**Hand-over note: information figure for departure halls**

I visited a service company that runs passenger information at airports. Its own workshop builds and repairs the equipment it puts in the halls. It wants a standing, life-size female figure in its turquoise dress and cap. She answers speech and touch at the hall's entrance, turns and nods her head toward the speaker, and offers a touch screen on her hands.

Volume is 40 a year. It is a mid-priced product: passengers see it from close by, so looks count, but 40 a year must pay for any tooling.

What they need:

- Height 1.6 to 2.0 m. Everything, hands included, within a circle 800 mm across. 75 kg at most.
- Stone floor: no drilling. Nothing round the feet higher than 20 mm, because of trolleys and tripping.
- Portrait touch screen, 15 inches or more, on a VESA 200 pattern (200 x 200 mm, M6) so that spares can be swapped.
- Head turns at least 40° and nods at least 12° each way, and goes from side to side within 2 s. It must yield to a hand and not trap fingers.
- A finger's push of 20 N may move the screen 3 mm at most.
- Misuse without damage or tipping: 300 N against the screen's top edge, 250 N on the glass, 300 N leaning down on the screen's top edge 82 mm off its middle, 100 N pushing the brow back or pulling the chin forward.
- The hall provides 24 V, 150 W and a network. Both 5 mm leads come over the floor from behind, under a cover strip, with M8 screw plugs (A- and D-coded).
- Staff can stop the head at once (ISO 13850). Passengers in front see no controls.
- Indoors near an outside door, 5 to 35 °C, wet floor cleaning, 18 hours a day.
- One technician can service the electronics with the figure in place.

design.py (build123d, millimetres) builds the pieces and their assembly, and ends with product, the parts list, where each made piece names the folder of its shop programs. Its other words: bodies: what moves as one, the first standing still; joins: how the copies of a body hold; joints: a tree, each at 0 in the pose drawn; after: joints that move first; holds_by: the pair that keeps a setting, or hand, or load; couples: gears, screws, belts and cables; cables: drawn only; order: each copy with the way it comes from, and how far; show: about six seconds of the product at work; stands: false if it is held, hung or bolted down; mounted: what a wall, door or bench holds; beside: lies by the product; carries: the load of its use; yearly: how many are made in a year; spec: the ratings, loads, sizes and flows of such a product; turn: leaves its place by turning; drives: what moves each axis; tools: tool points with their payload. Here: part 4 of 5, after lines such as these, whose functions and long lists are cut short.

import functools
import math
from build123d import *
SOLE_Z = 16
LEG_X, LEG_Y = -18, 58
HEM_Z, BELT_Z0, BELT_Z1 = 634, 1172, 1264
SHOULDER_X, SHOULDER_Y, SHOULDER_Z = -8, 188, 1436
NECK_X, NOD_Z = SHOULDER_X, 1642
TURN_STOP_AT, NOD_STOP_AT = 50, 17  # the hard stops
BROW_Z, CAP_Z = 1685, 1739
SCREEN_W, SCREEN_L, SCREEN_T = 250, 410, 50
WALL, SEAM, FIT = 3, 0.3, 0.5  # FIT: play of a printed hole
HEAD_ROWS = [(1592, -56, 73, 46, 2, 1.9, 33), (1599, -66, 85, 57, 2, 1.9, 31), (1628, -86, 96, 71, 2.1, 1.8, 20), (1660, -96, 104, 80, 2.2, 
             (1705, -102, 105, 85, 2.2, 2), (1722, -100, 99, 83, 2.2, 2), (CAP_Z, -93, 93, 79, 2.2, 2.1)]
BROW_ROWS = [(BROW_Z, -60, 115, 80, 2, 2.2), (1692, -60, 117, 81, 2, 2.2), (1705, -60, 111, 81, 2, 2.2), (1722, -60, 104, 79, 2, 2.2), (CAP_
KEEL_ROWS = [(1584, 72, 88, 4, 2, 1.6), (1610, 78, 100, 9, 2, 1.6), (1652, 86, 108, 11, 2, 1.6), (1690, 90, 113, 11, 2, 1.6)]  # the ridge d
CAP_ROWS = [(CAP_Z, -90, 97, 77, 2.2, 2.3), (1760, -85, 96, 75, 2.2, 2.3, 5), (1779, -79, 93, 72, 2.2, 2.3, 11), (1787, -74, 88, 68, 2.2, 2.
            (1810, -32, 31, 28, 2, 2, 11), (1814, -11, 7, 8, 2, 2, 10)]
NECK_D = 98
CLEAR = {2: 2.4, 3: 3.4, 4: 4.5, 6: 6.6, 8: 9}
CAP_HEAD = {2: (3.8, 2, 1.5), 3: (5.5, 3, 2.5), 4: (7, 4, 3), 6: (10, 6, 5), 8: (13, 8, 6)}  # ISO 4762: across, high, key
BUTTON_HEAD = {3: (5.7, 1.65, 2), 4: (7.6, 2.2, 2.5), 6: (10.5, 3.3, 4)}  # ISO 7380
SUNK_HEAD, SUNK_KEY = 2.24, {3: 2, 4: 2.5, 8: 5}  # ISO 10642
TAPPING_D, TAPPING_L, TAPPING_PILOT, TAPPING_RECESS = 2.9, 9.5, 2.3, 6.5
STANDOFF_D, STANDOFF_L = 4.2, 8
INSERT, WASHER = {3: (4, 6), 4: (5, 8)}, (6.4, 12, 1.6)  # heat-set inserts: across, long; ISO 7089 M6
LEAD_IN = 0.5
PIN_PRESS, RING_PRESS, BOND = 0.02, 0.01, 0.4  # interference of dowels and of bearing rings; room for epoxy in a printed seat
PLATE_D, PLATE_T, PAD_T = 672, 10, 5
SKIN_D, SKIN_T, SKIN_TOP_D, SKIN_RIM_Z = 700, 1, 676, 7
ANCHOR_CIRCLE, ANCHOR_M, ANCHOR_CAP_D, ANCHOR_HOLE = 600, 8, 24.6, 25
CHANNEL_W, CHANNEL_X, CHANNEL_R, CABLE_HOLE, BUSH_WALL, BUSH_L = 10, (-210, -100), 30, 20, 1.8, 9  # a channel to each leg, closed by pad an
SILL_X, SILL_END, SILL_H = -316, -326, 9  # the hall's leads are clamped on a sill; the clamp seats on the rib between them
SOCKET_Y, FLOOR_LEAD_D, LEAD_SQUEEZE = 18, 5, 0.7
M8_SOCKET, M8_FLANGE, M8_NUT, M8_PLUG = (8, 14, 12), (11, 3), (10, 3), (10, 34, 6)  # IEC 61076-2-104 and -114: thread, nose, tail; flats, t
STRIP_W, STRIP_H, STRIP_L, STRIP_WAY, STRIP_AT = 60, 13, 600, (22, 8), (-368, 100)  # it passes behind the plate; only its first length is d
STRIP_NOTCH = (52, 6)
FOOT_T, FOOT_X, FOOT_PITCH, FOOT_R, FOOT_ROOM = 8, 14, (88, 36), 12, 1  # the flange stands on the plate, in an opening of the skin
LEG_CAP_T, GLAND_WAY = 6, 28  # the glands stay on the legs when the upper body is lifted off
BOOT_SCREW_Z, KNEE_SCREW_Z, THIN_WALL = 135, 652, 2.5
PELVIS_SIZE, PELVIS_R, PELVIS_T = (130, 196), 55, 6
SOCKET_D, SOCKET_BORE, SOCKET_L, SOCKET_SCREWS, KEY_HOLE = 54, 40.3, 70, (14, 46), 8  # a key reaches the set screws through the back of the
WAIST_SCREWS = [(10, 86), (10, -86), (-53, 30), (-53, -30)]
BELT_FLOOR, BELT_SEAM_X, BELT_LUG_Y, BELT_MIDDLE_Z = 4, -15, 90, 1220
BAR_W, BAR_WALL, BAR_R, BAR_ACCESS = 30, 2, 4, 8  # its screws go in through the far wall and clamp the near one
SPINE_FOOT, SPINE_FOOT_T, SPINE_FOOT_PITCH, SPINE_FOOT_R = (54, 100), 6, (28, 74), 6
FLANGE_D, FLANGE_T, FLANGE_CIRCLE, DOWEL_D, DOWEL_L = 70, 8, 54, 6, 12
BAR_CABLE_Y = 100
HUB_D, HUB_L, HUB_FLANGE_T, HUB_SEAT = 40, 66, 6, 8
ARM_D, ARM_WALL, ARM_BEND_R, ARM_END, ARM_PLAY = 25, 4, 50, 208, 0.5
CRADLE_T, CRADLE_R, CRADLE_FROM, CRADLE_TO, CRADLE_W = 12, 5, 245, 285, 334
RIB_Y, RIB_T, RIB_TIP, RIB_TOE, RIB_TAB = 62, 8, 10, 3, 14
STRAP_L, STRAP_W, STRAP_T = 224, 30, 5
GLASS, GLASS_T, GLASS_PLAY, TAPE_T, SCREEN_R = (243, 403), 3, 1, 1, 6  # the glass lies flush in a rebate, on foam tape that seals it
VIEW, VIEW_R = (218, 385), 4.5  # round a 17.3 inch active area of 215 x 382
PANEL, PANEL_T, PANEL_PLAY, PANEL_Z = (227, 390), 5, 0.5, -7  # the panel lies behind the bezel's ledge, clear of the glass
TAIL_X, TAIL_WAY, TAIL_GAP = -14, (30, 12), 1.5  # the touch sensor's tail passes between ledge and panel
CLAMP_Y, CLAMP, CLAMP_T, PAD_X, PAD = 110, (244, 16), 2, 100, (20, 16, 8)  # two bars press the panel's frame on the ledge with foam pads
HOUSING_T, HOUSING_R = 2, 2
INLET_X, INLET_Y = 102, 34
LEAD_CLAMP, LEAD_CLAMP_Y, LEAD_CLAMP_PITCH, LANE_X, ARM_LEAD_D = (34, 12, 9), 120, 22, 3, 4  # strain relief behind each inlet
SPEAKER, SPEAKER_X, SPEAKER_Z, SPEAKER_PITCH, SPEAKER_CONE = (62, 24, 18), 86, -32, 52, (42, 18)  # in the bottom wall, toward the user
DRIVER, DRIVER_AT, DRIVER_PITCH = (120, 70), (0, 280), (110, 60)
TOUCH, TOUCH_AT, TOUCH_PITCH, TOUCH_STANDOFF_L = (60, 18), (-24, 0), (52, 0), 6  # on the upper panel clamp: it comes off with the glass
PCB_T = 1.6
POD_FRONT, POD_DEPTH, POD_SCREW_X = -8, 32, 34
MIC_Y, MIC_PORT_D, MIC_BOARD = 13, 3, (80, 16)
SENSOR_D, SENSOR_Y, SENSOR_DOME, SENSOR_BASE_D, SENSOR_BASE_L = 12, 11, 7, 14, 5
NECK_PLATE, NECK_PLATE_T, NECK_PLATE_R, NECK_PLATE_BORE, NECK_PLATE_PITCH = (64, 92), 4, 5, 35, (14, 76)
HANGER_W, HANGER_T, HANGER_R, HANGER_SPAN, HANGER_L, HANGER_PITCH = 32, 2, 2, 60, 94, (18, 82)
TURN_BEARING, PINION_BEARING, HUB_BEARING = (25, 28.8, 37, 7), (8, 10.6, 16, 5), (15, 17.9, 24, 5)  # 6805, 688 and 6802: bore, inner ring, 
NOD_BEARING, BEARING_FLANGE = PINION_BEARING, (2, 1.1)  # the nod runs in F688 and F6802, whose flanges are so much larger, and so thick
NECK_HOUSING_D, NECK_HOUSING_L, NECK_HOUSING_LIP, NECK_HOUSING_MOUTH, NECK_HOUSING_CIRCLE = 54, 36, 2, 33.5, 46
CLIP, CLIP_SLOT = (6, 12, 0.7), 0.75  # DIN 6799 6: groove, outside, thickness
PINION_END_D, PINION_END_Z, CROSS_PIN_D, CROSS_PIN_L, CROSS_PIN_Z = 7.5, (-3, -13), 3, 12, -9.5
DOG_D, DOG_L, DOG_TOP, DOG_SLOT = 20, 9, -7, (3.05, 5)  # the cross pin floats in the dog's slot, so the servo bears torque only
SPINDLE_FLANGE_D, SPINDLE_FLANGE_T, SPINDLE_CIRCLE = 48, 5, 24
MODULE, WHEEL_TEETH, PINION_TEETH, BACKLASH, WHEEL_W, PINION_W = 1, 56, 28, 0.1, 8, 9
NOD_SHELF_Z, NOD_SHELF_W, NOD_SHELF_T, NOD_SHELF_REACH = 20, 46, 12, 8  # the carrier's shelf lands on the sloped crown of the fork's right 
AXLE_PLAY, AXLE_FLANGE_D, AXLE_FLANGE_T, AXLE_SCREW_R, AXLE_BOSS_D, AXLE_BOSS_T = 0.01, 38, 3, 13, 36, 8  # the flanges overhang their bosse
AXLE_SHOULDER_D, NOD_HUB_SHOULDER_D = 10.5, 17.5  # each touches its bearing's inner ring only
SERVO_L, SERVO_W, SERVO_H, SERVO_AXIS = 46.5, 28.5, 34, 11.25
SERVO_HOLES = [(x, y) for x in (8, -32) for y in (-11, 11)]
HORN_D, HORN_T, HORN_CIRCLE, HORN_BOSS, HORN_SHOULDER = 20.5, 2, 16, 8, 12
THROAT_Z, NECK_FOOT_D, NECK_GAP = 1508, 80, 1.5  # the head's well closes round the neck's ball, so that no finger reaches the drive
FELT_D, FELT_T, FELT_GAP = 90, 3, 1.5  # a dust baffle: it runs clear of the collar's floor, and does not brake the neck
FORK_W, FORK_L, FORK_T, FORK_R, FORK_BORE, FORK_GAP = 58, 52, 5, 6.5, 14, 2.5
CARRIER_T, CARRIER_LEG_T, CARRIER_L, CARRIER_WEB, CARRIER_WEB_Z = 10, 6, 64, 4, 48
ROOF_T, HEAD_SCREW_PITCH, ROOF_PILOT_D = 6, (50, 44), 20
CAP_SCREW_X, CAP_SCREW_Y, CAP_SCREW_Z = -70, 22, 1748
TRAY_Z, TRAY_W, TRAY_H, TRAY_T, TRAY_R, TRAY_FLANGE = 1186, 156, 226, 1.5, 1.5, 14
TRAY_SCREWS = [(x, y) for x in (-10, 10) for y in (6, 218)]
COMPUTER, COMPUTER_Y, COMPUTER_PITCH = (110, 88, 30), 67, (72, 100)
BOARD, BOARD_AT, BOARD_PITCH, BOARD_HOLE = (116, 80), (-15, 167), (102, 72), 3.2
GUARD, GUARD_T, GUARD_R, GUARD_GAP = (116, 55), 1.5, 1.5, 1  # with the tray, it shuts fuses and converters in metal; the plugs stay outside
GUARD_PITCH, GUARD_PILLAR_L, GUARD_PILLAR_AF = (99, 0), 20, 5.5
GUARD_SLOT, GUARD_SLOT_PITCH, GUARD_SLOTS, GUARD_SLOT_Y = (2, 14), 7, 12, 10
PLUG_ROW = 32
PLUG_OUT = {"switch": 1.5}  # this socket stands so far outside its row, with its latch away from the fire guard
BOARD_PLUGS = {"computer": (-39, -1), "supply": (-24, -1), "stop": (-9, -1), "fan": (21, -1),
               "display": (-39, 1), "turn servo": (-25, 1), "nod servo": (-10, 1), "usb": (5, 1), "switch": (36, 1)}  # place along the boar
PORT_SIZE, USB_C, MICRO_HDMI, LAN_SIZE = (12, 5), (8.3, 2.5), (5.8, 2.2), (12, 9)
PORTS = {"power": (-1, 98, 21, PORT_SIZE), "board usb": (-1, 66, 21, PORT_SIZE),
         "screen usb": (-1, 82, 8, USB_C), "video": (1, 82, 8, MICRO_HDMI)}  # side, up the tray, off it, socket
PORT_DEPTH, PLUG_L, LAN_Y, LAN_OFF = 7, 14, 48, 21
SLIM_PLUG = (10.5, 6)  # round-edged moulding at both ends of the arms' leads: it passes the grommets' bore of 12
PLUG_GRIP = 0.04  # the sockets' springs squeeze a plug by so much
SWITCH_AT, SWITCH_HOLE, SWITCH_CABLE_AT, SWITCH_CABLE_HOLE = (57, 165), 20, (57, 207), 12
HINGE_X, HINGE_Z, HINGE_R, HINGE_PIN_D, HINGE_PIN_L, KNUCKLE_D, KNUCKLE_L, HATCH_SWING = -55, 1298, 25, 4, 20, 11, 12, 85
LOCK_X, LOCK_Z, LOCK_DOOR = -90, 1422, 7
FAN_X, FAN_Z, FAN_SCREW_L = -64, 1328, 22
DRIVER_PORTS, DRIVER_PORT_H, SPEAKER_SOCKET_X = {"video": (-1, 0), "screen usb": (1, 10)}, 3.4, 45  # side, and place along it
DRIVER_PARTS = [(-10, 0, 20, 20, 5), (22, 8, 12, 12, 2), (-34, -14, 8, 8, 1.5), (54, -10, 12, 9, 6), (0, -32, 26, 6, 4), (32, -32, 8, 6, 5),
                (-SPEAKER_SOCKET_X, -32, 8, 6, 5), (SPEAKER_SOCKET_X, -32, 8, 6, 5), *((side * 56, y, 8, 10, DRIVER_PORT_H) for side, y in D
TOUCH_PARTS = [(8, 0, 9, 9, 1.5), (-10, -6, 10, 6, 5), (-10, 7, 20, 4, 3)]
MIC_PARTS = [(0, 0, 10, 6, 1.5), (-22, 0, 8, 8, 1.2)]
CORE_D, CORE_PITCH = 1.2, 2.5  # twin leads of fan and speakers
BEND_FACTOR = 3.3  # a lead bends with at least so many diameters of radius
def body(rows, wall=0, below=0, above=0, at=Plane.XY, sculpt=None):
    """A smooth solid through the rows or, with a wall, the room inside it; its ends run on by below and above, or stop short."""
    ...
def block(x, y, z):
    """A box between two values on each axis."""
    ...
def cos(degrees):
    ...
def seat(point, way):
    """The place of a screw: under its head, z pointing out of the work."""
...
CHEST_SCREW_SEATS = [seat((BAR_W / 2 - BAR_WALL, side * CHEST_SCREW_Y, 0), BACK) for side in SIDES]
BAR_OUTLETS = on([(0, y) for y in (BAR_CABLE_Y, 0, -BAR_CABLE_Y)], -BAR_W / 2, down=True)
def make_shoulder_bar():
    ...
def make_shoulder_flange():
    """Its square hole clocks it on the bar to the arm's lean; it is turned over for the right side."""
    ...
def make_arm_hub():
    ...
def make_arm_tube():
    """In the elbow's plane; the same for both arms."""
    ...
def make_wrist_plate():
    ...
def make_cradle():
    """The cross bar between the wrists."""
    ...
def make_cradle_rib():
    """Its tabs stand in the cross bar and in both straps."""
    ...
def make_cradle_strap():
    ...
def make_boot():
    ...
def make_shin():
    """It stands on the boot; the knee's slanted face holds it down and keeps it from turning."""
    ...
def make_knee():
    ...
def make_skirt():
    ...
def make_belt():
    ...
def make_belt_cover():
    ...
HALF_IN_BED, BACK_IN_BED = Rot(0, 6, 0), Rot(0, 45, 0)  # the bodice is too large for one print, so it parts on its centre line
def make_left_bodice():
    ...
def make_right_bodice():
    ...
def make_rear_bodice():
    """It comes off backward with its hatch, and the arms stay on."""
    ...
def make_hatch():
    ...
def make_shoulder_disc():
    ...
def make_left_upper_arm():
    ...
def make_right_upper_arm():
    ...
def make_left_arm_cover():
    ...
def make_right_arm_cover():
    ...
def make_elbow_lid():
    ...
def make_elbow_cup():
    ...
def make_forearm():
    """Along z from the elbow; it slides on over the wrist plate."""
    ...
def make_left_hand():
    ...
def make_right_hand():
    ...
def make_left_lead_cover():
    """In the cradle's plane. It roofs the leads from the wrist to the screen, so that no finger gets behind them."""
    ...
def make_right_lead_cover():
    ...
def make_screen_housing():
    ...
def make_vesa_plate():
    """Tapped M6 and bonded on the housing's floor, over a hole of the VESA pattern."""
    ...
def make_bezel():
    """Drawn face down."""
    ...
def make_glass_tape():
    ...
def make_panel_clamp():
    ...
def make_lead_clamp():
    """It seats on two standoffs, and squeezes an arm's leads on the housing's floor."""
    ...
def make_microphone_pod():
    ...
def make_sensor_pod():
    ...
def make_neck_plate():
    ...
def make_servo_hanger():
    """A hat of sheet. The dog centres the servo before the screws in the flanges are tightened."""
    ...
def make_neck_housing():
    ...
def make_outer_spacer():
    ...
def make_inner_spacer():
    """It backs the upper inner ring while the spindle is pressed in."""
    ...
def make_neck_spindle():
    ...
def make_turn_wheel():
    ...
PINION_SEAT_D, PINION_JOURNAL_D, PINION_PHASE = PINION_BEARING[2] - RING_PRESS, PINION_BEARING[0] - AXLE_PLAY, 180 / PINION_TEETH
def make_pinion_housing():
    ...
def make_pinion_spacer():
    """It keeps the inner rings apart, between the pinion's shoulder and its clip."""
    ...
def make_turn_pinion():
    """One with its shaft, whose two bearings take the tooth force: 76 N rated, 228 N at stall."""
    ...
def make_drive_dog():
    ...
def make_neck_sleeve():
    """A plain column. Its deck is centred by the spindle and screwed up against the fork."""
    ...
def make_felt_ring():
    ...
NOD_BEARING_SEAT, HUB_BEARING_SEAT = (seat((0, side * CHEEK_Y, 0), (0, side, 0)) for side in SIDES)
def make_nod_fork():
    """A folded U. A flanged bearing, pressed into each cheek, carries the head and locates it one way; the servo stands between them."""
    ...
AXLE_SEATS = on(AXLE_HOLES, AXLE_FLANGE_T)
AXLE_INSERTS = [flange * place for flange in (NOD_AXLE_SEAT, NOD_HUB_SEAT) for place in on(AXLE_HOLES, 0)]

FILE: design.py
AXLE_SHOULDER_L = AXLE_BOSS_T + FORK_GAP - BEARING_FLANGE[1]
AXLE_L = AXLE_SHOULDER_L + NOD_BEARING[3] + LEAD_IN
NOD_HORN_Z = HORN_T - NOD_SERVO_Y - CARRIER_Y - AXLE_BOSS_T  # the horn's face, under the hub's flange
NOD_HUB_L, NOD_PIN_Z = -NOD_HORN_Z - HORN_T - 1, NOD_HORN_Z + DOG_L - DOG_SLOT[1] / 2
NOD_PIN_SEAT = seat((PINION_END_D / 2, 0, NOD_PIN_Z), FRONT)


def trunnion(bearing, shoulder):
    """Journal g6, shoulder and flange."""
    d = bearing[0] - AXLE_PLAY
    return [(bearing[0] - 1, -AXLE_L), (d, LEAD_IN - AXLE_L), (d, -AXLE_SHOULDER_L), (shoulder, -AXLE_SHOULDER_L), (shoulder, 0), (AXLE_FLANGE_D, 0), (AXLE_FLANGE_D, AXLE_FLANGE_T)]


AXLE_OUTSIDE = trunnion(NOD_BEARING, AXLE_SHOULDER_D)
NOD_HUB_OUTSIDE = [(PINION_END_D - 1, -NOD_HUB_L), (PINION_END_D, LEAD_IN - NOD_HUB_L), (PINION_END_D, -AXLE_L), *trunnion(HUB_BEARING, NOD_HUB_SHOULDER_D)]


def make_nod_axle():
    """It slides into the left bearing by hand, up to its shoulder."""
    with BuildPart() as axle:
        turned([(0, -AXLE_L), *AXLE_OUTSIDE, (0, AXLE_FLANGE_T)])
        countersink(AXLE_SEATS, 3, AXLE_FLANGE_T)
    return axle.part


def make_nod_hub():
    """It slides through the right bearing, its cross pin into the dog on the servo's horn: the servo bears torque only, and no nylon is clamped."""
    with BuildPart() as hub:
        turned([(0, -NOD_HUB_L), *NOD_HUB_OUTSIDE, (0, AXLE_FLANGE_T)])
        countersink(AXLE_SEATS, 3, AXLE_FLANGE_T)
        drill([NOD_PIN_SEAT], CROSS_PIN_D - PIN_PRESS, PINION_END_D + 1, 1)  # reamed
    return hub.part


def make_head_carrier():
    """Slim enough for the head's well to pass over it."""
    top, half = ROOF_Z - NOD_Z, CARRIER_Y + CARRIER_LEG_T
    edge = [(AXLE_BOSS_D / 2, 0), (NOD_SHELF_W / 2, NOD_SHELF_Z), (NOD_SHELF_W / 2, NOD_SHELF_Z + NOD_SHELF_T), (CARRIER_L / 2, top - CARRIER_T)]
    with BuildPart() as carrier:
        with BuildSketch(Plane.XZ.offset(-half), Plane.XZ.offset(CARRIER_Y)):
            Circle(AXLE_BOSS_D / 2)
            Polygon(*edge, *[(-x, z) for x, z in edge[::-1]], align=None)
        extrude(amount=CARRIER_LEG_T)
        add(block((-NOD_SHELF_W / 2, NOD_SHELF_W / 2), (-half, NOD_SHELF_REACH - CARRIER_Y), (NOD_SHELF_Z, NOD_SHELF_Z + NOD_SHELF_T)))
        add(block((-CARRIER_L / 2, CARRIER_L / 2), (-half, half), (top - CARRIER_T, top)))
        add(block((-CARRIER_WEB / 2, CARRIER_WEB / 2), (-half, half), (CARRIER_WEB_Z, top)))
        turned([(0, top), (ROOF_PILOT_D, top), (ROOF_PILOT_D, top + WALL), (ROOF_PILOT_D - 2, top + WALL + 1), (0, top + WALL + 1)])
        with Locations(NOD_AXLE_SEAT, NOD_HUB_SEAT):
            Cylinder(AXLE_BOSS_D / 2, AXLE_BOSS_T - CARRIER_LEG_T, align=HANGING)
        insert_holes(on(grid(HEAD_SCREW_PITCH), top), 4)
        drill([NOD_AXLE_SEAT], AXLE_SHOULDER_D + FIT, AXLE_BOSS_T)
        drill([NOD_HUB_SEAT], NOD_HUB_SHOULDER_D + FIT, AXLE_BOSS_T)
        insert_holes(AXLE_INSERTS, 3)
    return carrier.part


def neck_well(wall=0):
    """The room that the neck sweeps in the head, from stop to stop; it is narrowest at the nod axis."""
    half, sections = NECK_D / 2 + NECK_GAP + wall, []
    for depth in (0, NECK_D):
        reach = half / cos(NOD_STOP_AT) + depth * math.tan(math.radians(NOD_STOP_AT))
        with BuildSketch(Plane((NECK_X, 0, NOD_Z - depth)), mode=Mode.PRIVATE) as section:
            SlotOverall(2 * reach, 2 * half)
        sections.append(section.sketch.wire())
    return Solid.make_loft(sections, ruled=True)


CAP_PEGS = [(72, side * CAP_SCREW_Y) for side in SIDES]


def make_head():
    """Skull and visor are one seamless shell. It is lowered over the carrier, and the cap hides its screws."""
    well, lining = neck_well(), neck_well(THIN_WALL)
    with BuildPart() as room:
        add(body(HEAD_ROWS, THIN_WALL, -WALL, -ROOF_T))
        add(lining, mode=Mode.SUBTRACT)
    with BuildPart() as head:
        for rows in (HEAD_ROWS, BROW_ROWS, KEEL_ROWS):
            add(body(rows))
        add(room.part, mode=Mode.SUBTRACT)
        add(well, mode=Mode.SUBTRACT)
        drill(on([(NECK_X, 0)], CAP_Z), ROOF_PILOT_D + FIT, ROOF_T + 1)
        drill(on(HEAD_SCREWS, CAP_Z), CLEAR[4], ROOF_T + 1)
        for side in SIDES:
            add(block((CAP_SCREW_X, CAP_SCREW_X + 12), (side * CAP_SCREW_Y - 5, side * CAP_SCREW_Y + 5), (CAP_Z, CAP_SCREW_Z + 5)))
        drill(CAP_SEATS, TAPPING_PILOT, TAPPING_L + 2)
        with Locations(*on(CAP_PEGS, CAP_Z)):
            Cone(3, 2.5, 6, align=ON_BASE)
    return head.part


def make_cap():
    with BuildPart() as room:
        add(body(CAP_ROWS[:-1], WALL, 1, -1))
        drill(CAP_SEATS, 11, WALL, 30)
        for x, y in CAP_PEGS:
            add(block((x - 7, x + 40), (y - 7, y + 7), (CAP_Z - 2, CAP_Z + WALL)), mode=Mode.SUBTRACT)
    with BuildPart() as cap:
        add(body(CAP_ROWS))
        add(room.part, mode=Mode.SUBTRACT)
        drill(on(CAP_PEGS, CAP_Z + WALL), 6 + FIT, WALL)
        drill(CAP_SEATS, CLEAR[3], WALL)
        drill(CAP_SEATS, TAPPING_RECESS, 0, 30)
    return cap.part


# ================================================================ torso electrics
def tray_holes():
    with BuildSketch(mode=Mode.PRIVATE) as holes:
        for points, d in ((TRAY_SCREWS, CLEAR[4]), (COMPUTER_SCREWS + BOARD_SCREWS, STANDOFF_D), ([SWITCH_AT], SWITCH_HOLE), ([SWITCH_CABLE_AT], SWITCH_CABLE_HOLE)):
            with Locations(*points):
                Circle(d / 2)
    return holes.sketch


def make_tray():
    with BuildPart() as tray:
        folded_channel(Plane((0, TRAY_H / 2, 0), x_dir=(1, 0, 0), z_dir=(0, 1, 0)), TRAY_W, TRAY_FLANGE, TRAY_H, TRAY_T, TRAY_R)
        extrude(tray_holes(), -TRAY_T, mode=Mode.SUBTRACT)
    return tray.part


def make_power_board():
    with BuildPart() as board:
        with BuildSketch():
            Rectangle(*BOARD)
            with Locations(*grid(BOARD_PITCH), *grid(GUARD_PITCH)):
                Circle(BOARD_HOLE / 2, mode=Mode.SUBTRACT)
        extrude(amount=PCB_T)
    return board.part


GUARD_BEND, GUARD_DEPTH, GUARD_END_W = GUARD_R + GUARD_T, GUARD_T + GUARD_PILLAR_L - GUARD_GAP, GUARD[1] - 2 * GUARD_T - SEAM


def make_fire_guard():
    """A folded pan, drawn hollow side up."""
    (long, wide), walls = GUARD, (GUARD_BEND, GUARD_DEPTH)
    with BuildPart() as guard:
        folded_channel(Plane.XZ, long, GUARD_DEPTH, wide - 2 * GUARD_BEND, GUARD_T, GUARD_R)
        folded_channel(Plane.YZ, wide, GUARD_DEPTH, long - 2 * GUARD_BEND, GUARD_T, GUARD_R)
        for side in SIDES:  # the long sides lap over the ends and close the corners
            add(block((-long / 2, long / 2), (side * wide / 2, side * (wide / 2 - GUARD_T)), walls))
            add(block((side * long / 2, side * (long / 2 - GUARD_T)), (-GUARD_END_W / 2, GUARD_END_W / 2), walls))
        with BuildSketch():
            with GridLocations(GUARD_SLOT_PITCH, 2 * GUARD_SLOT_Y, GUARD_SLOTS, 2):
                SlotOverall(GUARD_SLOT[1], GUARD_SLOT[0], rotation=90)
        extrude(amount=GUARD_T, mode=Mode.SUBTRACT)
        drill(on(grid(GUARD_PITCH), GUARD_T), CLEAR[3], GUARD_T)
    return guard.part


# ================================================================ bought parts
def key_socket(top, key, depth):
    with BuildSketch(Plane.XY.offset(top)) as socket:
        RegularPolygon(key / 2, 6, major_radius=False)
    extrude(socket.sketch, -depth, mode=Mode.SUBTRACT)


def shank(m, length):
    return [(0, -length), (0.8 * m, -length), (m, 0.1 * m - length)]


def make_cap_screw(m, length):
    d, high, key = CAP_HEAD[m]
    with BuildPart() as screw:
        turned([*shank(m, length), (m, 0), (d, 0), (d, 0.9 * high), (d - 0.2 * high, high), (0, high)])
        key_socket(high, key, 0.55 * high)
    return screw.part


def make_button_screw(m, length):
    d, high, key = BUTTON_HEAD[m]
    with BuildPart() as screw:
        turned([*shank(m, length), (m, 0), (d, 0), (d, 0.15 * high), (0.82 * d, 0.62 * high), (0.5 * d, high), (0, high)])
        key_socket(high, key, 0.6 * high)
    return screw.part


def make_sunk_screw(m, length):
    with BuildPart() as screw:
        turned([*shank(m, length), (m, (1 - SUNK_HEAD) * m / 2), (SUNK_HEAD * m, 0), (0, 0)])
        key_socket(0, SUNK_KEY[m], 0.4 * m)
    return screw.part


def make_set_screw(m, length):
    with BuildPart() as screw:
        turned([*shank(m, length), (m, 0), (0, 0)])
        key_socket(0, m / 2, length / 3)
    return screw.part


def make_tapping_screw(d, length):
    with BuildPart() as screw:
        turned([(0, -length), (0.2 * d, -length), (d, 0.8 * d - length), (d, 0), (1.9 * d, 0), (1.9 * d, 0.48 * d), (1.24 * d, 0.83 * d), (0, 0.83 * d)])
        with Locations(Pos(0, 0, 0.83 * d), Pos(0, 0, 0.83 * d) * Rot(0, 0, 90)):
            Box(d, d / 5, d / 2, align=HANGING, mode=Mode.SUBTRACT)
    return screw.part


def make_dowel(d, length):
    with BuildPart() as dowel:
        Cylinder(d / 2, length, align=ON_BASE)
        chamfer(dowel.edges().filter_by(GeomType.CIRCLE), d / 10)
    return dowel.part


def make_ring(bore, d, length):
    """A bearing's ring, a spacer or a clinch standoff."""
    with BuildPart() as ring:
        turned([(bore, 0), (d, 0), (d, length), (bore, length)])
    return ring.part


def make_insert(m):
    d, length = INSERT[m]
    with BuildPart() as insert:
        turned([(m, 0), (d, 0), (d, -length), (m, -length)])
    return insert.part


def make_inner_ring(bearing):
    return make_ring(bearing[0], bearing[1], bearing[3])


def make_outer_ring(bearing):
    """With balls and seals."""
    _, inner, d, wide = bearing
    with BuildPart() as ring:
        turned([(d - 4, 0), (d, 0), (d, wide), (d - 4, wide), (d - 4, wide - 0.3), (inner + 0.1, wide - 0.3), (inner + 0.1, 0.3), (d - 4, 0.3)])
    return ring.part


def make_flanged_ring(bearing):
    """The outer ring of a flanged bearing."""
    (_, _, d, wide), (more, t) = bearing, BEARING_FLANGE
    plain = make_outer_ring(bearing)
    with BuildPart() as ring:
        add(plain)
        turned([(d, wide - t), (d + more, wide - t), (d + more, wide), (d, wide)])
    return ring.part


def make_clinch_nut():
    with BuildPart() as nut:
        turned([(3, -0.9), (STANDOFF_D, -0.9), (STANDOFF_D, 0), (6.3, 0), (6.3, 1.5), (3, 1.5)])
    return nut.part


def make_e_clip():
    groove, d, t = CLIP
    with BuildPart() as clip:
        with BuildSketch():
            Circle(d / 2)
            Circle(groove / 2, mode=Mode.SUBTRACT)
            Polygon((0, -0.4 * groove), (d / 2, -0.5 * groove), (d / 2, 0.5 * groove), (0, 0.4 * groove), align=None, mode=Mode.SUBTRACT)
        extrude(amount=t)
    return clip.part


def make_floor_strip():
    """Scribed to the plate's rim, and notched there for the leads."""
    x, y = STRIP_AT
    with BuildPart() as strip:
        with BuildSketch(Plane.XZ):
            Trapezoid(STRIP_W, STRIP_H, 36, align=(Align.CENTER, Align.MIN))
            Rectangle(*STRIP_WAY, align=(Align.CENTER, Align.MIN), mode=Mode.SUBTRACT)
        extrude(amount=STRIP_L)
        drill(on([(-x, -y)], STRIP_H), SKIN_D + 2, STRIP_H)
        with Locations((STRIP_W / 4, -y)):
            Box(STRIP_W / 2, *STRIP_NOTCH, align=ON_BASE, mode=Mode.SUBTRACT)
    return strip.part


def make_rim_strip():
    """Under the skin's rim, so that it bears a foot and shows no edge."""
    with BuildPart() as strip:
        with BuildSketch():
            Circle(SKIN_D / 2)
            Circle(PLATE_D / 2, mode=Mode.SUBTRACT)
            add(bay_outline(), mode=Mode.SUBTRACT)
        extrude(amount=SKIN_RIM_Z)
    return strip.part


def make_servo_case():
    """The output face lies on z = 0, the long end toward -x."""
    with BuildPart() as case:
        with Locations((SERVO_AXIS - SERVO_L / 2, 0, 0)):
            Box(SERVO_L, SERVO_W, SERVO_H, align=HANGING)
        chamfer(case.edges().filter_by(Axis.Z), 1.5)
        drill(on([(0, 0)], 0), HORN_D + 0.2, 5)
        drill(on([(0, 0)], 0), HORN_BOSS + 0.2, 7)
        drill(on([(0, 0)], -7), HORN_SHOULDER + 0.2, 2.2)
        drill(on(SERVO_HOLES, 0) + on(SERVO_HOLES, -SERVO_H, down=True), 3, 6)
        with Locations(*[(-SERVO_L / 3, side * SERVO_W / 2, -SERVO_H / 2) for side in SIDES], (SERVO_AXIS, 0, -SERVO_H / 2)):
            Box(5, 5, 10, mode=Mode.SUBTRACT)  # keyed bus sockets
    return case.part

def make_servo_horn():
    """With the output shaft, whose shoulder keeps it in the case."""
    with BuildPart() as horn:
        shaft = [(0, -9.1), (HORN_SHOULDER, -9.1), (HORN_SHOULDER, -7.1), (HORN_BOSS, -7.1), (HORN_BOSS, -4.9)]
        turned([*shaft, (HORN_D, -4.9), (HORN_D, HORN_T), (HORN_BOSS, HORN_T), (HORN_BOSS, 2 * HORN_T), (0, 2 * HORN_T)])
        drill(on(HORN_SCREWS, HORN_T), 2, 5)
    return horn.part


def sockets(places):
    for name, place in places.items():
        with Locations(place):
            Box(*PORTS[name][-1], PORT_DEPTH, align=HANGING, mode=Mode.SUBTRACT)


def make_computer():
    wide, high, deep = COMPUTER
    with BuildPart() as computer:
        with Locations((0, COMPUTER_Y)):
            Box(wide, high, deep, align=ON_BASE)
            Box(COMPUTER_PITCH[0] + 10, COMPUTER_PITCH[1] + 10, 2, align=ON_BASE)
        with Locations((0, COMPUTER_Y, deep)):
            with GridLocations(6, 0, 15, 1):
                Box(3, high, 5, align=HANGING, mode=Mode.SUBTRACT)  # cooling ribs
        drill(on(COMPUTER_SCREWS, 2), CLEAR[3], 2)
        sockets(PORT_PLACES)
        with Locations(LAN_PLACE):
            Box(*LAN_SIZE, PORT_DEPTH, align=HANGING, mode=Mode.SUBTRACT)
    return computer.part


def make_plug(size):
    with BuildPart() as plug:
        Box(size[0] + 2, size[1] + 3, PLUG_L, align=ON_BASE)
        chamfer(plug.edges().group_by(Axis.Z)[-1], 1.5)
        Box(size[0], size[1] + PLUG_GRIP, PORT_DEPTH - 0.5, align=HANGING)
    return plug.part


def make_slim_plug(size):
    with BuildPart() as plug:
        with BuildSketch():
            SlotOverall(*SLIM_PLUG)
        extrude(amount=PLUG_L)
        chamfer(plug.edges().group_by(Axis.Z)[-1], 1)
        Box(size[0], size[1] + PLUG_GRIP, PORT_DEPTH - 0.5, align=HANGING)
    return plug.part


def make_speaker():
    """A closed box; its face lies on z = 0."""
    with BuildPart() as speaker:
        with BuildSketch():
            RectangleRounded(*SPEAKER[:2], 3)
        extrude(amount=-SPEAKER[2])
        with BuildSketch():
            SlotOverall(*SPEAKER_CONE)
        extrude(amount=-2.5, mode=Mode.SUBTRACT)
        drill(on(SPEAKER_HOLES, 0), 3, 6)
    return speaker.part


def make_panel_socket():
    """Its flange bears on z = 0; the lead is potted in its tail."""
    d, nose, tail = M8_SOCKET
    with BuildPart() as socket:
        turned([(0, -tail), (d - 1, -tail), (d, -M8_FLANGE[1]), (d, nose), (d - 2, nose), (d - 2, nose / 2), (0, nose / 2)])
        with BuildSketch():
            RegularPolygon(M8_FLANGE[0] / 2, 6, major_radius=False)
        extrude(amount=-M8_FLANGE[1])
    return socket.part


def make_socket_nut():
    with BuildPart() as nut:
        with BuildSketch():
            RegularPolygon(M8_NUT[0] / 2, 6, major_radius=False)
            Circle(M8_SOCKET[0] / 2, mode=Mode.SUBTRACT)
        extrude(amount=M8_NUT[1])
    return nut.part


def make_round_plug():
    """With its coupling ring."""
    d, length, deep = M8_PLUG
    with BuildPart() as plug:
        turned([(0, deep), (M8_SOCKET[0], deep), (M8_SOCKET[0], 0), (d, 0), (d, d), (d - 1, d), (d - 1, length - d), (FLOOR_LEAD_D + 2, length), (0, length)])
    return plug.part


def make_glass():
    with BuildPart() as glass:
        with BuildSketch():
            RectangleRounded(*GLASS, VIEW_R - GLASS_PLAY)
        extrude(amount=-GLASS_T)
    return glass.part


def make_panel():
    with BuildPart() as panel:
        Box(*PANEL, PANEL_T, align=HANGING)
    return panel.part


def make_panel_pad():
    """Drawn free; it is squeezed by 1."""
    with BuildPart() as pad:
        Box(*PAD, align=ON_BASE)
    return pad.part


def make_module(size, pitch, parts):
    """A bought board; parts are the x, y, length, width and height of its chips and sockets."""
    with BuildPart() as module:
        Box(*size, PCB_T, align=ON_BASE)
        for x, y, *sizes in parts:
            with Locations((x, y, PCB_T)):
                Box(*sizes, align=ON_BASE)
        if pitch:
            drill(on(grid(pitch), PCB_T), BOARD_HOLE, PCB_T)
    return module.part


def make_display_driver():
    module = make_module(DRIVER, DRIVER_PITCH, DRIVER_PARTS)
    with BuildPart() as driver:
        add(module)
        sockets(DRIVER_PLACES)
    return driver.part


def make_presence_sensor():
    with BuildPart() as sensor:
        Cylinder(SENSOR_D / 2, SENSOR_DOME, align=ON_BASE)
        fillet(sensor.edges().group_by(Axis.Z)[-1], 4.5)
        Cylinder(SENSOR_BASE_D / 2, SENSOR_BASE_L, align=HANGING)
    return sensor.part


# ================================================================ assembly
if __name__ == "__main__":
    legs, feet = [Pos(x, y) for x, y in LEGS], [Pos(0, side * LEG_Y) for side in SIDES]
    armholes, elbows, wrists = ([plane(side).location for side in SIDES] for plane in (armhole_plane, elbow_plane, fore_plane))
    screen, tray, bar, flip = SCREEN.location, TRAY.location, Pos(SHOULDER_X, 0, SHOULDER_Z), Rot(0, 180, 0)
    turn_servo, nod_servo, driver = PINION * TURN_SERVO, NOD * NOD_SERVO, screen * Pos(*DRIVER_AT, DRIVER_Z)
    pinion = PINION * Rot(0, 0, PINION_PHASE)
    turn_horn, nod_horn = pinion * Pos(0, 0, TURN_SERVO_Z), nod_servo * Rot(0, 0, 90)
    pinion_bearings = [PINION * Pos(0, 0, z) for z in (0, NECK_HOUSING_L - PINION_BEARING[3])]
    turn_bearings = [NECK * Pos(0, 0, z) for z in (0, BEARING_SPAN - TURN_BEARING[3])]
    nod_bearing, hub_bearing = (NOD * place * Pos(0, 0, BEARING_FLANGE[1] - NOD_BEARING[3]) for place in (NOD_BEARING_SEAT, HUB_BEARING_SEAT))
    cross_pins = [shaft * seat((-CROSS_PIN_L / 2, 0, z), FRONT) for shaft, z in ((pinion, CROSS_PIN_Z), (NOD * NOD_HUB_SEAT, NOD_PIN_Z))]
    touch = screen * CLAMPS[0] * Pos(*TOUCH_AT, CLAMP_T - TOUCH_STANDOFF_L) * flip
    panel_middle, ports = screen * Pos(0, SCREEN_L / 2), {name: tray * place for name, place in PORT_PLACES.items()}

    def placed(piece, places):
        return [place * piece for place in places]

    def within(frames, places):
        return [frame * place for frame in frames for place in places]

    shell_screw, tapping_screw, board_screw = make_cap_screw(4, 10), make_tapping_screw(TAPPING_D, TAPPING_L), make_button_screw(3, 6)
    standoff, servo_case, servo_horn = make_ring(3, STANDOFF_D, STANDOFF_L), make_servo_case(), make_servo_horn()
    glands, cradle_seats = on(LEGS, PELVIS_Z), within([CRADLE.location], on(CRADLE_HOLES, CRADLE_T))

    assembly = Compound(children=[
        Pos(0, 0, PAD_T) * make_floor_plate(),  # Floor plate-1
        make_floor_pad(),  # Floor pad-1
        Pos(0, 0, SOLE_Z - SKIN_T) * Rot(180, 0, 0) * make_plate_skin(),  # Plate skin-1
        make_rim_strip(),  # Rim strip-1
        *placed(make_anchor(), on(ANCHORS, 0)),  # Anchor
        *placed(make_sunk_screw(ANCHOR_M, 14), on(ANCHORS, PLATE_Z)),  # Anchor screw
        *placed(make_anchor_cap(), on(ANCHORS, SOLE_Z - SKIN_T)),  # Anchor cap
        Pos(*STRIP_AT) * make_floor_strip(),  # Floor strip-1
        make_inlet_box(),  # Inlet box-1
        *placed(make_insert(3), LID_INSERTS),  # Inlet insert
        BASE_SOCKETS[0] * make_panel_socket(),  # Supply socket-1
        BASE_SOCKETS[1] * make_panel_socket(),  # Network socket-1
        *placed(make_socket_nut(), within(BASE_SOCKETS, [Pos(0, 0, WALL)])),  # Socket nut
        *placed(make_round_plug(), BASE_PLUGS),  # Inlet plug
        make_inlet_clamp(),  # Inlet clamp-1
        Pos(0, 0, LID_Z) * make_inlet_lid(),  # Inlet lid-1
        *placed(make_sunk_screw(3, 12), on(LID_SCREWS, SOLE_Z)),  # Inlet screw
        *placed(make_foot_flange(), on(LEGS, PLATE_Z)),  # Foot flange
        *placed(make_leg_tube(), within(legs, [Pos(0, 0, LEG_Z)])),  # Leg tube
        *placed(make_leg_bush(), on(LEGS, LEG_Z)),  # Leg bush
        *placed(make_leg_cap(), on(LEGS, PELVIS_Z - LEG_CAP_T)),  # Leg cap
        *placed(make_cap_screw(8, 16), on(FOOT_SCREWS, PLATE_Z + FOOT_T)),  # Foot screw
        *placed(make_boot(), feet),  # Boot
        *placed(make_shin(), feet),  # Shin
        *placed(make_knee(), feet),  # Knee
        *placed(shell_screw, within(feet, [leg_seat(z) for z in (BOOT_SCREW_Z, KNEE_SCREW_Z)])),  # Leg shell screw
        Pos(0, 0, PELVIS_Z) * make_pelvis_plate(),  # Pelvis plate-1
        *placed(make_hip_socket(), within(legs, [Pos(0, 0, PELVIS_Z - SOCKET_L)])),  # Hip socket
        *placed(make_set_screw(6, 8), within(HIP_SEATS, [Pos(0, 0, 8)])),  # Hip set screw
        *placed(make_cable_gland_body(), glands),  # Gland
        *placed(make_cable_gland_seal(), glands),  # Gland seal
        *placed(make_cable_gland_dome_nut(), glands),  # Gland nut
        make_skirt(),  # Skirt-1
        make_belt(),  # Belt-1
        *placed(make_button_screw(4, 16), on(WAIST_SCREWS, BELT_Z0 + BELT_FLOOR)),  # Waist screw
        Pos(SPINE_X, 0, SPINE_FOOT_Z) * make_spine_foot(),  # Spine foot-1
        Pos(SPINE_X, 0, SPINE_Z) * make_spine(),  # Spine-1
        bar * make_shoulder_bar(),  # Shoulder bar-1
        *placed(make_shoulder_flange(), [armholes[0] * Pos(0, 0, -FLANGE_T), armholes[1] * Rot(180, 0, 0)]),  # Shoulder flange
        *placed(make_dowel(DOWEL_D, DOWEL_L), within(armholes, on([FLANGE_DOWEL], HUB_FLANGE_T - DOWEL_L - 1))),  # Shoulder dowel
        *placed(make_cap_screw(6, 12), on(SPINE_SCREWS, SPINE_FOOT_Z + SPINE_FOOT_T)),  # Spine screw
        *placed(make_rubber_grommet_grommet(), within([bar], BAR_OUTLETS) + within([screen], on(INLETS, -SCREEN_T, down=True))),  # Grommet
        *placed(make_hexagon_standoff_standoff(), within([bar], [place * Pos(0, 0, -BAR_WALL) * flip for place in PILLAR_SEATS])),  # Pillar
        *placed(make_cap_screw(4, 8), within([bar], PILLAR_SEATS)),  # Pillar screw

        tray * make_tray(),  # Tray-1
        *placed(make_button_screw(4, 6), within([tray], on(TRAY_SCREWS, 0))),  # Tray screw
        *placed(make_clinch_nut(), within([tray], on(COMPUTER_SCREWS, -TRAY_T, down=True))),  # Clinch nut
        *placed(standoff, within([tray], on(BOARD_SCREWS, -TRAY_T)) + within([screen], on(SCREEN_STANDOFFS, -SCREEN_T))),  # Standoff
        tray * make_computer(),  # Computer-1
        *placed(board_screw, within([tray], on(COMPUTER_SCREWS, 2))),  # Computer screw
        *placed(make_plug(PORT_SIZE), [ports[name] for name in ("power", "board usb")]),  # Lead plug
        *placed(make_slim_plug(USB_C), [ports["screen usb"], driver * DRIVER_PLACES["screen usb"]]),  # USB plug
        *placed(make_slim_plug(MICRO_HDMI), [ports["video"], driver * DRIVER_PLACES["video"]]),  # Video plug
        tray * LAN_PLACE * make_plug(LAN_SIZE),  # Network plug-1
        tray * Pos(*BOARD_AT, BOARD_Z) * make_power_board(),  # Power board-1
        *placed(make_hexagon_standoff_standoff(3, GUARD_PILLAR_L, GUARD_PILLAR_AF), within([tray], on(GUARD_SCREWS, BOARD_Z + PCB_T))),  # Guard pillar
        tray * Pos(*BOARD_AT, GUARD_Z) * flip * make_fire_guard(),  # Fire guard-1
        *placed(board_screw, within([tray], on(GUARD_SCREWS, BOARD_Z, down=True) + on(GUARD_SCREWS, GUARD_Z))),  # Guard screw
        *placed(board_screw, within([tray], on(BOARD_SCREWS, BOARD_Z + PCB_T)) + within([screen], on(DRIVER_SCREWS, DRIVER_Z + PCB_T))
                + within([touch], on(grid(TOUCH_PITCH), PCB_T))),  # Board screw
        tray * Pos(*SWITCH_AT) * make_round_rocker_switch_body(),  # Main switch-1
        tray * Pos(*SWITCH_AT) * make_round_rocker_switch_rocker(),  # Main switch rocker-1
        tray * Pos(*SWITCH_CABLE_AT) * make_tray_grommet_grommet(),  # Tray grommet-1
        make_belt_cover(),  # Belt cover-1
        *placed(tapping_screw, BELT_SEATS),  # Belt screw
        STOP.location * make_emergency_stop_body(),  # Stop button-1
        STOP.location * make_emergency_stop_head(),  # Stop button head-1
        STOP.location * Pos(0, 0, EMERGENCY_STOP_PANEL - WALL) * make_emergency_stop_nut(),  # Stop button nut-1
        STOP.location * make_emergency_stop_contacts(),  # Stop button contacts-1

        HALF_IN_BED.inverse() * make_left_bodice(),  # Left bodice-1
        HALF_IN_BED.inverse() * make_right_bodice(),  # Right bodice-1
        *placed(make_insert(4), CHEST_SEATS),  # Chest insert
        *placed(shell_screw, within([bar], CHEST_SCREW_SEATS)),  # Chest screw
        BACK_IN_BED.inverse() * make_rear_bodice(),  # Rear bodice-1
        *placed(make_cap_screw(4, 12), BACK_SEATS),  # Back screw
        *placed(tapping_screw, SEAM_SEATS),  # Seam screw
        make_hatch(),  # Hatch-1
        *placed(make_dowel(HINGE_PIN_D, HINGE_PIN_L), within(HINGE_SEATS, [Pos(0, 0, -HINGE_PIN_DEPTH)])),  # Hinge pin
        LOCK.location * make_cam_lock_barrel(),  # Lock barrel-1
        LOCK.location * make_cam_lock_plug(),  # Lock cam-1
        LOCK.location * Pos(0, 0, CAM_LOCK_DOOR - LOCK_DOOR) * make_cam_lock_nut(),  # Lock nut-1
        FAN.location * make_fan_frame(),  # Fan-1
        FAN.location * make_fan_rotor(),  # Fan rotor-1
        FAN.location * make_fan_leads(),  # Fan leads-1
        *placed(make_tapping_screw(TAPPING_D, FAN_SCREW_L), within(FAN_SEATS, [Pos(0, 0, FAN_T)])),  # Fan screw

        *placed(make_arm_hub(), armholes),  # Arm hub
        *placed(make_cable_bush(), armholes),  # Cable bush
        *placed(make_arm_tube(), elbows),  # Arm tube
        *placed(make_wrist_plate(), within(wrists, [WRIST_PLATE.location])),  # Wrist plate
        *placed(make_cap_screw(6, 12), within(armholes, on(FLANGE_SCREWS, HUB_FLANGE_T))),  # Shoulder screw
        *placed(make_shoulder_disc(), armholes),  # Shoulder disc
        make_left_upper_arm(),  # Left upper arm-1
        make_right_upper_arm(),  # Right upper arm-1
        *placed(shell_screw, arm_shell_seats(1) + arm_shell_seats(-1)),  # Upper arm screw
        make_left_arm_cover(),  # Left arm cover-1
        make_right_arm_cover(),  # Right arm cover-1
        *placed(shell_screw, arm_cover_seats(1) + arm_cover_seats(-1)),  # Arm cover screw
        *placed(make_elbow_cup(), elbows),  # Elbow cup
        *placed(make_elbow_lid(), elbows),  # Elbow lid
        *placed(tapping_screw, within(elbows, on(ELBOW_SCREWS, WALL))),  # Elbow screw
        *placed(make_forearm(), wrists),  # Forearm
        *placed(shell_screw, within(wrists, [SLEEVE_SEAT])),  # Forearm screw
        make_left_hand(),  # Left hand-1
        make_right_hand(),  # Right hand-1
        *placed(make_sunk_screw(4, 8), within(wrists, [HAND_SEAT])),  # Hand screw
        CRADLE.location * make_cradle(),  # Cradle-1
        *placed(make_cradle_rib(), [RIB.location * Pos(0, 0, side * RIB_Y - RIB_T / 2) for side in SIDES]),  # Cradle rib
        *placed(make_cradle_strap(), [screen * Pos(0, row, -SCREEN_T - STRAP_T) for row in VESA_ROWS]),  # Cradle strap
        *placed(make_ring(*WASHER), cradle_seats),  # Cradle washer
        *placed(make_button_screw(6, 25), within(cradle_seats, [Pos(0, 0, WASHER[2])])),  # Cradle screw
        CRADLE.location * make_left_lead_cover(),  # Left lead cover-1
        CRADLE.location * make_right_lead_cover(),  # Right lead cover-1
        *placed(make_button_screw(3, 8), within(within([CRADLE.location], CRADLE_TAPS), [Pos(0, 0, WALL)])),  # Lead cover screw

        screen * make_screen_housing(),  # Screen housing-1
        *placed(make_vesa_plate(), [screen * Pos(*at, HOUSING_FLOOR) for at in VESA_HOLES]),  # Vesa plate
        *placed(make_button_screw(6, 12), within([screen], on(VESA_HOLES, -SCREEN_T - STRAP_T, down=True))),  # Vesa screw
        *placed(make_speaker(), within([screen], SPEAKERS)),  # Speaker
        *placed(board_screw, within(within([screen], SPEAKERS), on(SPEAKER_HOLES, HOUSING_T))),  # Speaker screw
        *placed(make_pod_grommet_grommet(), within([screen], POD_INLETS)),  # Pod grommet
        screen * Pos(0, SCREEN_L) * make_microphone_pod(),  # Microphone pod-1
        screen * Pos(0, SCREEN_L + MIC_Y, POD_FRONT - WALL) * flip * make_module(MIC_BOARD, None, MIC_PARTS),  # Microphone array-1
        screen * Rot(0, 0, 180) * make_sensor_pod(),  # Sensor pod-1
        screen * Pos(0, -SENSOR_Y, POD_FRONT - WALL) * make_presence_sensor(),  # Presence sensor-1
        *placed(tapping_screw, within([screen], POD_SEATS)),  # Pod screw
        driver * make_display_driver(),  # Display driver-1
        *placed(make_lead_clamp(), [screen * Pos(*at, HOUSING_FLOOR) for at in LEAD_CLAMPS]),  # Lead clamp
        *placed(make_button_screw(3, 8), within([screen], on(LEAD_CLAMP_SCREWS, HOUSING_FLOOR + LEAD_CLAMP[2]))),  # Lead clamp screw
        *placed(make_ring(3, STANDOFF_D, TOUCH_STANDOFF_L), within([touch], on(grid(TOUCH_PITCH), -TOUCH_STANDOFF_L))),  # Touch standoff
        touch * make_module(TOUCH, TOUCH_PITCH, TOUCH_PARTS),  # Touch controller-1
        panel_middle * flip * make_bezel(),  # Bezel-1
        panel_middle * Pos(0, 0, PANEL_Z) * make_panel(),  # Display panel-1
        *placed(make_panel_clamp(), within([screen], CLAMPS)),  # Panel clamp
        *placed(make_panel_pad(), within(within([screen], CLAMPS), on(grid((2 * PAD_X, 0)), CLAMP_T))),  # Panel pad
        *placed(make_button_screw(3, 8), within(within([screen], CLAMPS), on(grid((CLAMP_PITCH, 0)), 0, down=True))),  # Clamp screw
        panel_middle * Pos(0, 0, -GLASS_T - TAPE_T) * make_glass_tape(),  # Glass tape-1
        panel_middle * make_glass(),  # Cover glass-1
        *placed(make_button_screw(3, 8), within([screen], BEZEL_SEATS)),  # Bezel screw

        NECK * Pos(0, 0, -NECK_PLATE_T) * make_neck_plate(),  # Neck plate-1
        *placed(make_cap_screw(4, 6), within([bar], NECK_PLATE_SEATS)),  # Neck plate screw
        NECK * make_neck_housing(),  # Neck housing-1
        *placed(make_sunk_screw(3, 10), within([NECK], on(NECK_HOUSING_SCREWS, -NECK_PLATE_T, down=True))),  # Neck housing screw
        *placed(make_outer_ring(TURN_BEARING), turn_bearings),  # Turn bearing outer
        *placed(make_inner_ring(TURN_BEARING), turn_bearings),  # Turn bearing inner

        NECK * Pos(0, 0, TURN_BEARING[3]) * make_outer_spacer(),  # Outer spacer-1
        NECK * Pos(0, 0, TURN_BEARING[3]) * make_inner_spacer(),  # Inner spacer-1
        NECK * make_neck_spindle(),  # Neck spindle-1
        NECK * Pos(0, 0, -EXTERNAL_CIRCLIP_T) * make_external_circlip_ring(),  # Circlip-1
        NECK * Pos(0, 0, WHEEL_TOP - WHEEL_W) * make_turn_wheel(),  # Turn wheel-1
        *placed(make_cap_screw(3, 12), within([NECK], on(WHEEL_SCREWS, WHEEL_TOP + SPINDLE_FLANGE_T))),  # Wheel screw
        NECK * Pos(*TURN_STOP[0], NECK_HOUSING_L - HARDENED_DOWEL_PIN_L / 2) * make_hardened_dowel_pin_pin(),  # Turn stop pin-1
        turn_servo * servo_case,  # Turn servo-1
        turn_horn * servo_horn,  # Turn servo horn-1
        HANGER * make_servo_hanger(),  # Servo hanger-1
        *placed(board_screw, within([HANGER], on(TURN_SERVO_SCREWS, 0, down=True))),  # Turn servo screw
        *placed(board_screw, within([NECK], on(HANGER_SCREWS, -NECK_PLATE_T - HANGER_T, down=True))),  # Hanger screw
        *placed(make_drive_dog(), within([turn_horn, nod_horn], [Pos(0, 0, HORN_T)])),  # Drive dog
        *placed(make_cap_screw(2, 12), within([pinion], on(HORN_SCREWS, DOG_TOP))),  # Dog screw
        PINION * make_pinion_housing(),  # Pinion housing-1
        *placed(make_sunk_screw(3, 10), within([NECK], on(PINION_HOUSING_SCREWS, -NECK_PLATE_T, down=True))),  # Pinion housing screw
        *placed(make_outer_ring(PINION_BEARING), pinion_bearings),  # Pinion bearing outer
        *placed(make_inner_ring(PINION_BEARING), pinion_bearings),  # Pinion bearing inner
        PINION * Pos(0, 0, PINION_BEARING[3]) * make_pinion_spacer(),  # Pinion spacer-1
        pinion * make_turn_pinion(),  # Turn pinion-1
        PINION * Pos(0, 0, -CLIP[2]) * make_e_clip(),  # Pinion clip-1
        *placed(make_dowel(CROSS_PIN_D, CROSS_PIN_L), cross_pins),  # Cross pin
        Pos(NECK_X, 0) * make_neck_sleeve(),  # Neck sleeve-1
        Pos(NECK_X, 0, THROAT_Z + FELT_GAP) * make_felt_ring(),  # Felt ring-1
        NOD * make_nod_fork(),  # Nod fork-1
        NOD * Pos(0, 0, FORK_Z + (FORK_T - BUSH_L) / 2) * make_neck_bush(),  # Neck bush-1
        *placed(make_cap_screw(3, 10), within([NOD], on(FORK_SCREWS, FORK_Z + FORK_T))),  # Fork screw
        *placed(make_insert(3), within([NOD], on(DECK_SCREWS, FORK_Z))),  # Deck insert
        *placed(make_cap_screw(3, 10), within([NOD], on(DECK_SCREWS, FORK_Z + FORK_T))),  # Deck screw
        nod_servo * servo_case,  # Nod servo-1
        nod_horn * servo_horn,  # Nod servo horn-1
        *placed(make_button_screw(3, 10), within([NOD], CHEEK_SEATS)),  # Cheek screw
        nod_bearing * make_flanged_ring(NOD_BEARING),  # Nod bearing outer-1
        nod_bearing * make_inner_ring(NOD_BEARING),  # Nod bearing inner-1
        hub_bearing * make_flanged_ring(HUB_BEARING),  # Hub bearing outer-1
        hub_bearing * make_inner_ring(HUB_BEARING),  # Hub bearing inner-1

        NOD * make_head_carrier(),  # Head carrier-1
        NOD * NOD_AXLE_SEAT * make_nod_axle(),  # Nod axle-1
        NOD * NOD_HUB_SEAT * make_nod_hub(),  # Nod hub-1
        *placed(make_insert(3), within([NOD], AXLE_INSERTS)),  # Axle insert
        *placed(make_sunk_screw(3, 8), within([NOD * NOD_AXLE_SEAT, NOD * NOD_HUB_SEAT], AXLE_SEATS)),  # Axle screw
        *placed(make_cap_screw(2, 12), within([nod_horn], on(HORN_SCREWS, HORN_T + DOG_L))),  # Horn screw
        *placed(make_insert(4), on(HEAD_SCREWS, ROOF_Z)),  # Head insert
        make_head(),  # Head-1
        *placed(make_button_screw(4, 12), on(HEAD_SCREWS, CAP_Z)),  # Head screw
        make_cap(),  # Cap-1
        *placed(tapping_screw, CAP_SEATS),  # Cap screw
    ])


# ================================================================ product
TURQUOISE, WHITE, BLACK, NAVY, GREY = "#63d3df paint", "#eceef2 paint", "#0e0e11 paint", "#1b2533 paint", "#9a9c9e paint"
STEEL, COAT = "mild steel S235", "dark grey paint"


def made(material, finish, *names):
    return {name: {"folder": name.lower().replace(" ", "_"), "material": material, "finish": finish} for name in names}


def standard(size, *names, **more):
    return {name: {"bought": size, **more} for name in names}


def unit(name, material, finish, grams, **more):
    return {"bought": name, "material": material, "finish": finish, "grams": grams, **more}


def thread(d, pitch, start, end, male=False, at=(0, 0)):
    return {"male": male, "d": d, "pitch": pitch, "from": [*at, start], "to": [*at, end]}


def copies(name, first, last=None):
    """Name-first to Name-last; with one number, so many from the first."""
    return [f"{name}-{k}" for k in (range(first, last + 1) if last else range(1, first + 1))]


def ones(*names):
    return [f"{name}-1" for name in names]


def put(names, way=UP, travel=40):
    return {"put": [names] if isinstance(names, str) else names, "from": list(way), "travel": travel}


def put_along(name, *moves):
    """moves: from its place outward."""
    return {"put": [name], "path": [list(move) for move in moves]}


def aside(name, first, steps):
    return {"group": name, "steps": [{"put": [first]}, *steps]}


def group(name, first, steps, way=UP, travel=40):
    return [aside(name, first, steps), put(f"@{name}", way, travel)]


def lead(d, corners, colour="black", bodies=(), wide=()):
    """A cable along straight runs with round corners. bodies: (first corner, body) from where it lies on another body; wide: (corner, radius)."""
    corners, radii = [Vector(corner) for corner in corners], dict(wide)
    ways = [(b - a).normalized() for a, b in zip(corners, corners[1:])]
    owner = [next((name for first, name in reversed(bodies) if k >= first), "frame") for k in range(len(corners))]
    through = [[owner[0], corners[0], ways[0]]]
    for k, (before, after) in enumerate(zip(ways, ways[1:]), 1):
        reach = max(radii.get(k, BEND_FACTOR * d) * math.tan(math.radians(before.get_angle(after) / 2)), d)
        through += [[owner[k], corners[k] - before * reach, before], [owner[k], corners[k] + after * reach, after]]
    through.append([owner[-1], corners[-1], ways[-1]])
    return {"d": d, "finish": f"{colour} rubber", "through": [[name, [round(v, 2) for v in point], [round(v, 4) for v in way]] for name, point, way in through]}


def socket(name, out=0):
    """A socket on the power board, or a point so far behind it."""
    x, row = BOARD_PLUGS[name]
    return TRAY.from_local_coords((BOARD_AT[0] + x, BOARD_AT[1] + row * (PLUG_ROW + PLUG_OUT.get(name, 0)), BOARD_Z + PCB_T + out))


def port(name, out=0):
    """The tail of a plug in the computer, or a point so far beside it."""
    return (TRAY.location * PORT_PLACES[name] * Pos(0, 0, PLUG_L + out)).position


def on_screen(*points):
    return [SCREEN.from_local_coords(point) for point in points]


def hall_lead(side, colour):
    """From its plug in the inlet, under the clamp and away under the floor strip."""
    x, y, z = (BASE_PLUGS[side < 0] * Pos(0, 0, M8_PLUG[1])).position
    low, lane = FLOOR_LEAD_D / 2, STRIP_AT[0] - (1 + side) * (FLOOR_LEAD_D + 1) / 2
    return lead(FLOOR_LEAD_D, [(x, y, z), (SILL_END - 3, y, z), (FLOOR_LEAD_D - SKIN_D / 2, y, low), (lane, y, low), (lane, STRIP_AT[1] - STRIP_L, low)], colour)


def floor_lead(side, rest, colour):
    """From its socket in the inlet, along its channel in the plate, up one leg and through the gland that grips it."""
    above_gland = (LEG_X, side * LEG_Y, PELVIS_Z + PELVIS_T + CABLE_GLAND_H + FLOOR_LEAD_D + 1)
    return lead(FLOOR_LEAD_D, [*((x, y, FLOOR_LEAD_Z) for x, y in channel_way(side)), above_gland, *rest], colour)


def arm_lead(side, off, start, end, colour):
    """Up into the shoulder bar, down one arm, under the cover on the cradle, into the screen and through its clamp; end: across and up the screen."""
    shift, x, z = Vector(off, 0, 0), side * INLET_X, DRIVER_Z + PCB_T + DRIVER_PORT_H / 2
    arm = [(SHOULDER_X + off, side * BAR_CABLE_Y, SHOULDER_Z - 30), (SHOULDER_X + off, side * BAR_CABLE_Y, SHOULDER_Z), shoulder_at(side) + shift, elbow_at(side) + shift + UP * off / 2,
           *(fore_plane(side).from_local_coords((up, side * across, t)) for up, across, t in ((off, -off / 2, ARM_END + 6), (10 + off / 3, 15 - off, CRADLE_FROM + 4 + off)))]
    lane = x + side * math.copysign(LANE_X, off)
    clamped = [(lane, LEAD_CLAMP_Y + way * LEAD_CLAMP[1], HOUSING_FLOOR + ARM_LEAD_D / 2) for way in (-1, 1)]
    inside = on_screen((lane, INLET_Y, -SCREEN_T - 18), (lane, INLET_Y, -26), *clamped, (lane, end[1], z), (side * end[0], end[1], z))
    return lead(ARM_LEAD_D, [*start, *arm, *inside], colour, wide=[(len(start) + 3, ARM_BEND_R)])


def driver_plug(name):
    """The tail of a plug in the display driver."""
    return DRIVER[0] / 2 + PLUG_L, DRIVER_AT[1] + DRIVER_PORTS[name][1]


def speaker_lead(side, core):
    corners = ((SPEAKER_X - 16, HOUSING_T + SPEAKER[2]), (SPEAKER_X - 16, 150), (SPEAKER_SOCKET_X, 215), (SPEAKER_SOCKET_X, 245))
    return lead(CORE_D, on_screen(*((side * x + core * CORE_PITCH / 2, y, -38) for x, y in corners)), "red" if core > 0 else "black")


def hatch_lead(name, side, y, core, end):
    """One core of a twin lead to the hatch, across its hinge beside the axis."""
    start, shift = socket(name, 34), LEFT * core * CORE_PITCH / 2
    way = [Vector(corner) + shift for corner in (socket(name), start, (start.X, side * (y - 12), HINGE_Z - 4), (HINGE_X, side * y, HINGE_Z - 4))]
    return lead(CORE_D, [*way, *end], "red" if core > 0 else "black", [(3, "hatch")], [(k, 8) for k in (1, 2, 3)])


SERVO = "serial bus servo 12 V, steel gears 212:1, 12-bit magnetic encoder, 3 N m stall, 2.3 A, 77 rpm"
SERVO_THREADS = [thread(3, 0.5, start, end, at=at) for at in SERVO_HOLES for start, end in ((0, -6), (-SERVO_H, 6 - SERVO_H))]
HORN_THREADS = [thread(2, 0.4, HORN_T, HORN_T - 5, at=at) for at in HORN_SCREWS]
STOP_BUTTON, ROCKER = "emergency stop button 16 mm, 30 mm head, twist release, 2 NC", "round rocker switch, hole 20, two-pole, on-off, 10 A 250 V"
F688, F6802 = "flanged ball bearing F688-2RS, 8 x 16 x 5, flange 18 x 1.1", "flanged ball bearing F6802-2RS, 15 x 24 x 5, flange 26 x 1.1"
CAM_LOCK, AXIAL_FAN = "cam lock 16 x 16, cam 30, 2 keys, keyed alike", "axial fan 50 x 50 x 15, 12 V, 21 m3/h"
GLAND, GLAND_PARTS = "cable gland M12 x 1.5, cable 3.5 to 7 mm, nylon, IP68", ("Gland", "Gland seal", "Gland nut")
LAN_TAIL = (TRAY.location * LAN_PLACE * Pos(-LAN_SIZE[0] / 2 - 1, 0, PLUG_L / 2)).position
LEFT, RIGHT = Vector(0, 1, 0), Vector(0, -1, 0)
BROW = [BROW_ROWS[1][2], 0, BROW_ROWS[1][0]]
TURN_SOCKET = (PINION * TURN_SERVO * Pos(-SERVO_L / 3, SERVO_W / 2 - 2.5, -SERVO_H / 2)).position
NOD_SOCKET = (NOD * NOD_SERVO * Pos(SERVO_AXIS, 0, 3 - SERVO_H / 2)).position
TAIL_Y, TAIL_Z = (SCREEN_L + VIEW[1]) / 2, PANEL_Z + TAIL_GAP / 2
CROSS_PIN_WAY = FRONT.rotate(Axis.Z, PINION_PHASE)
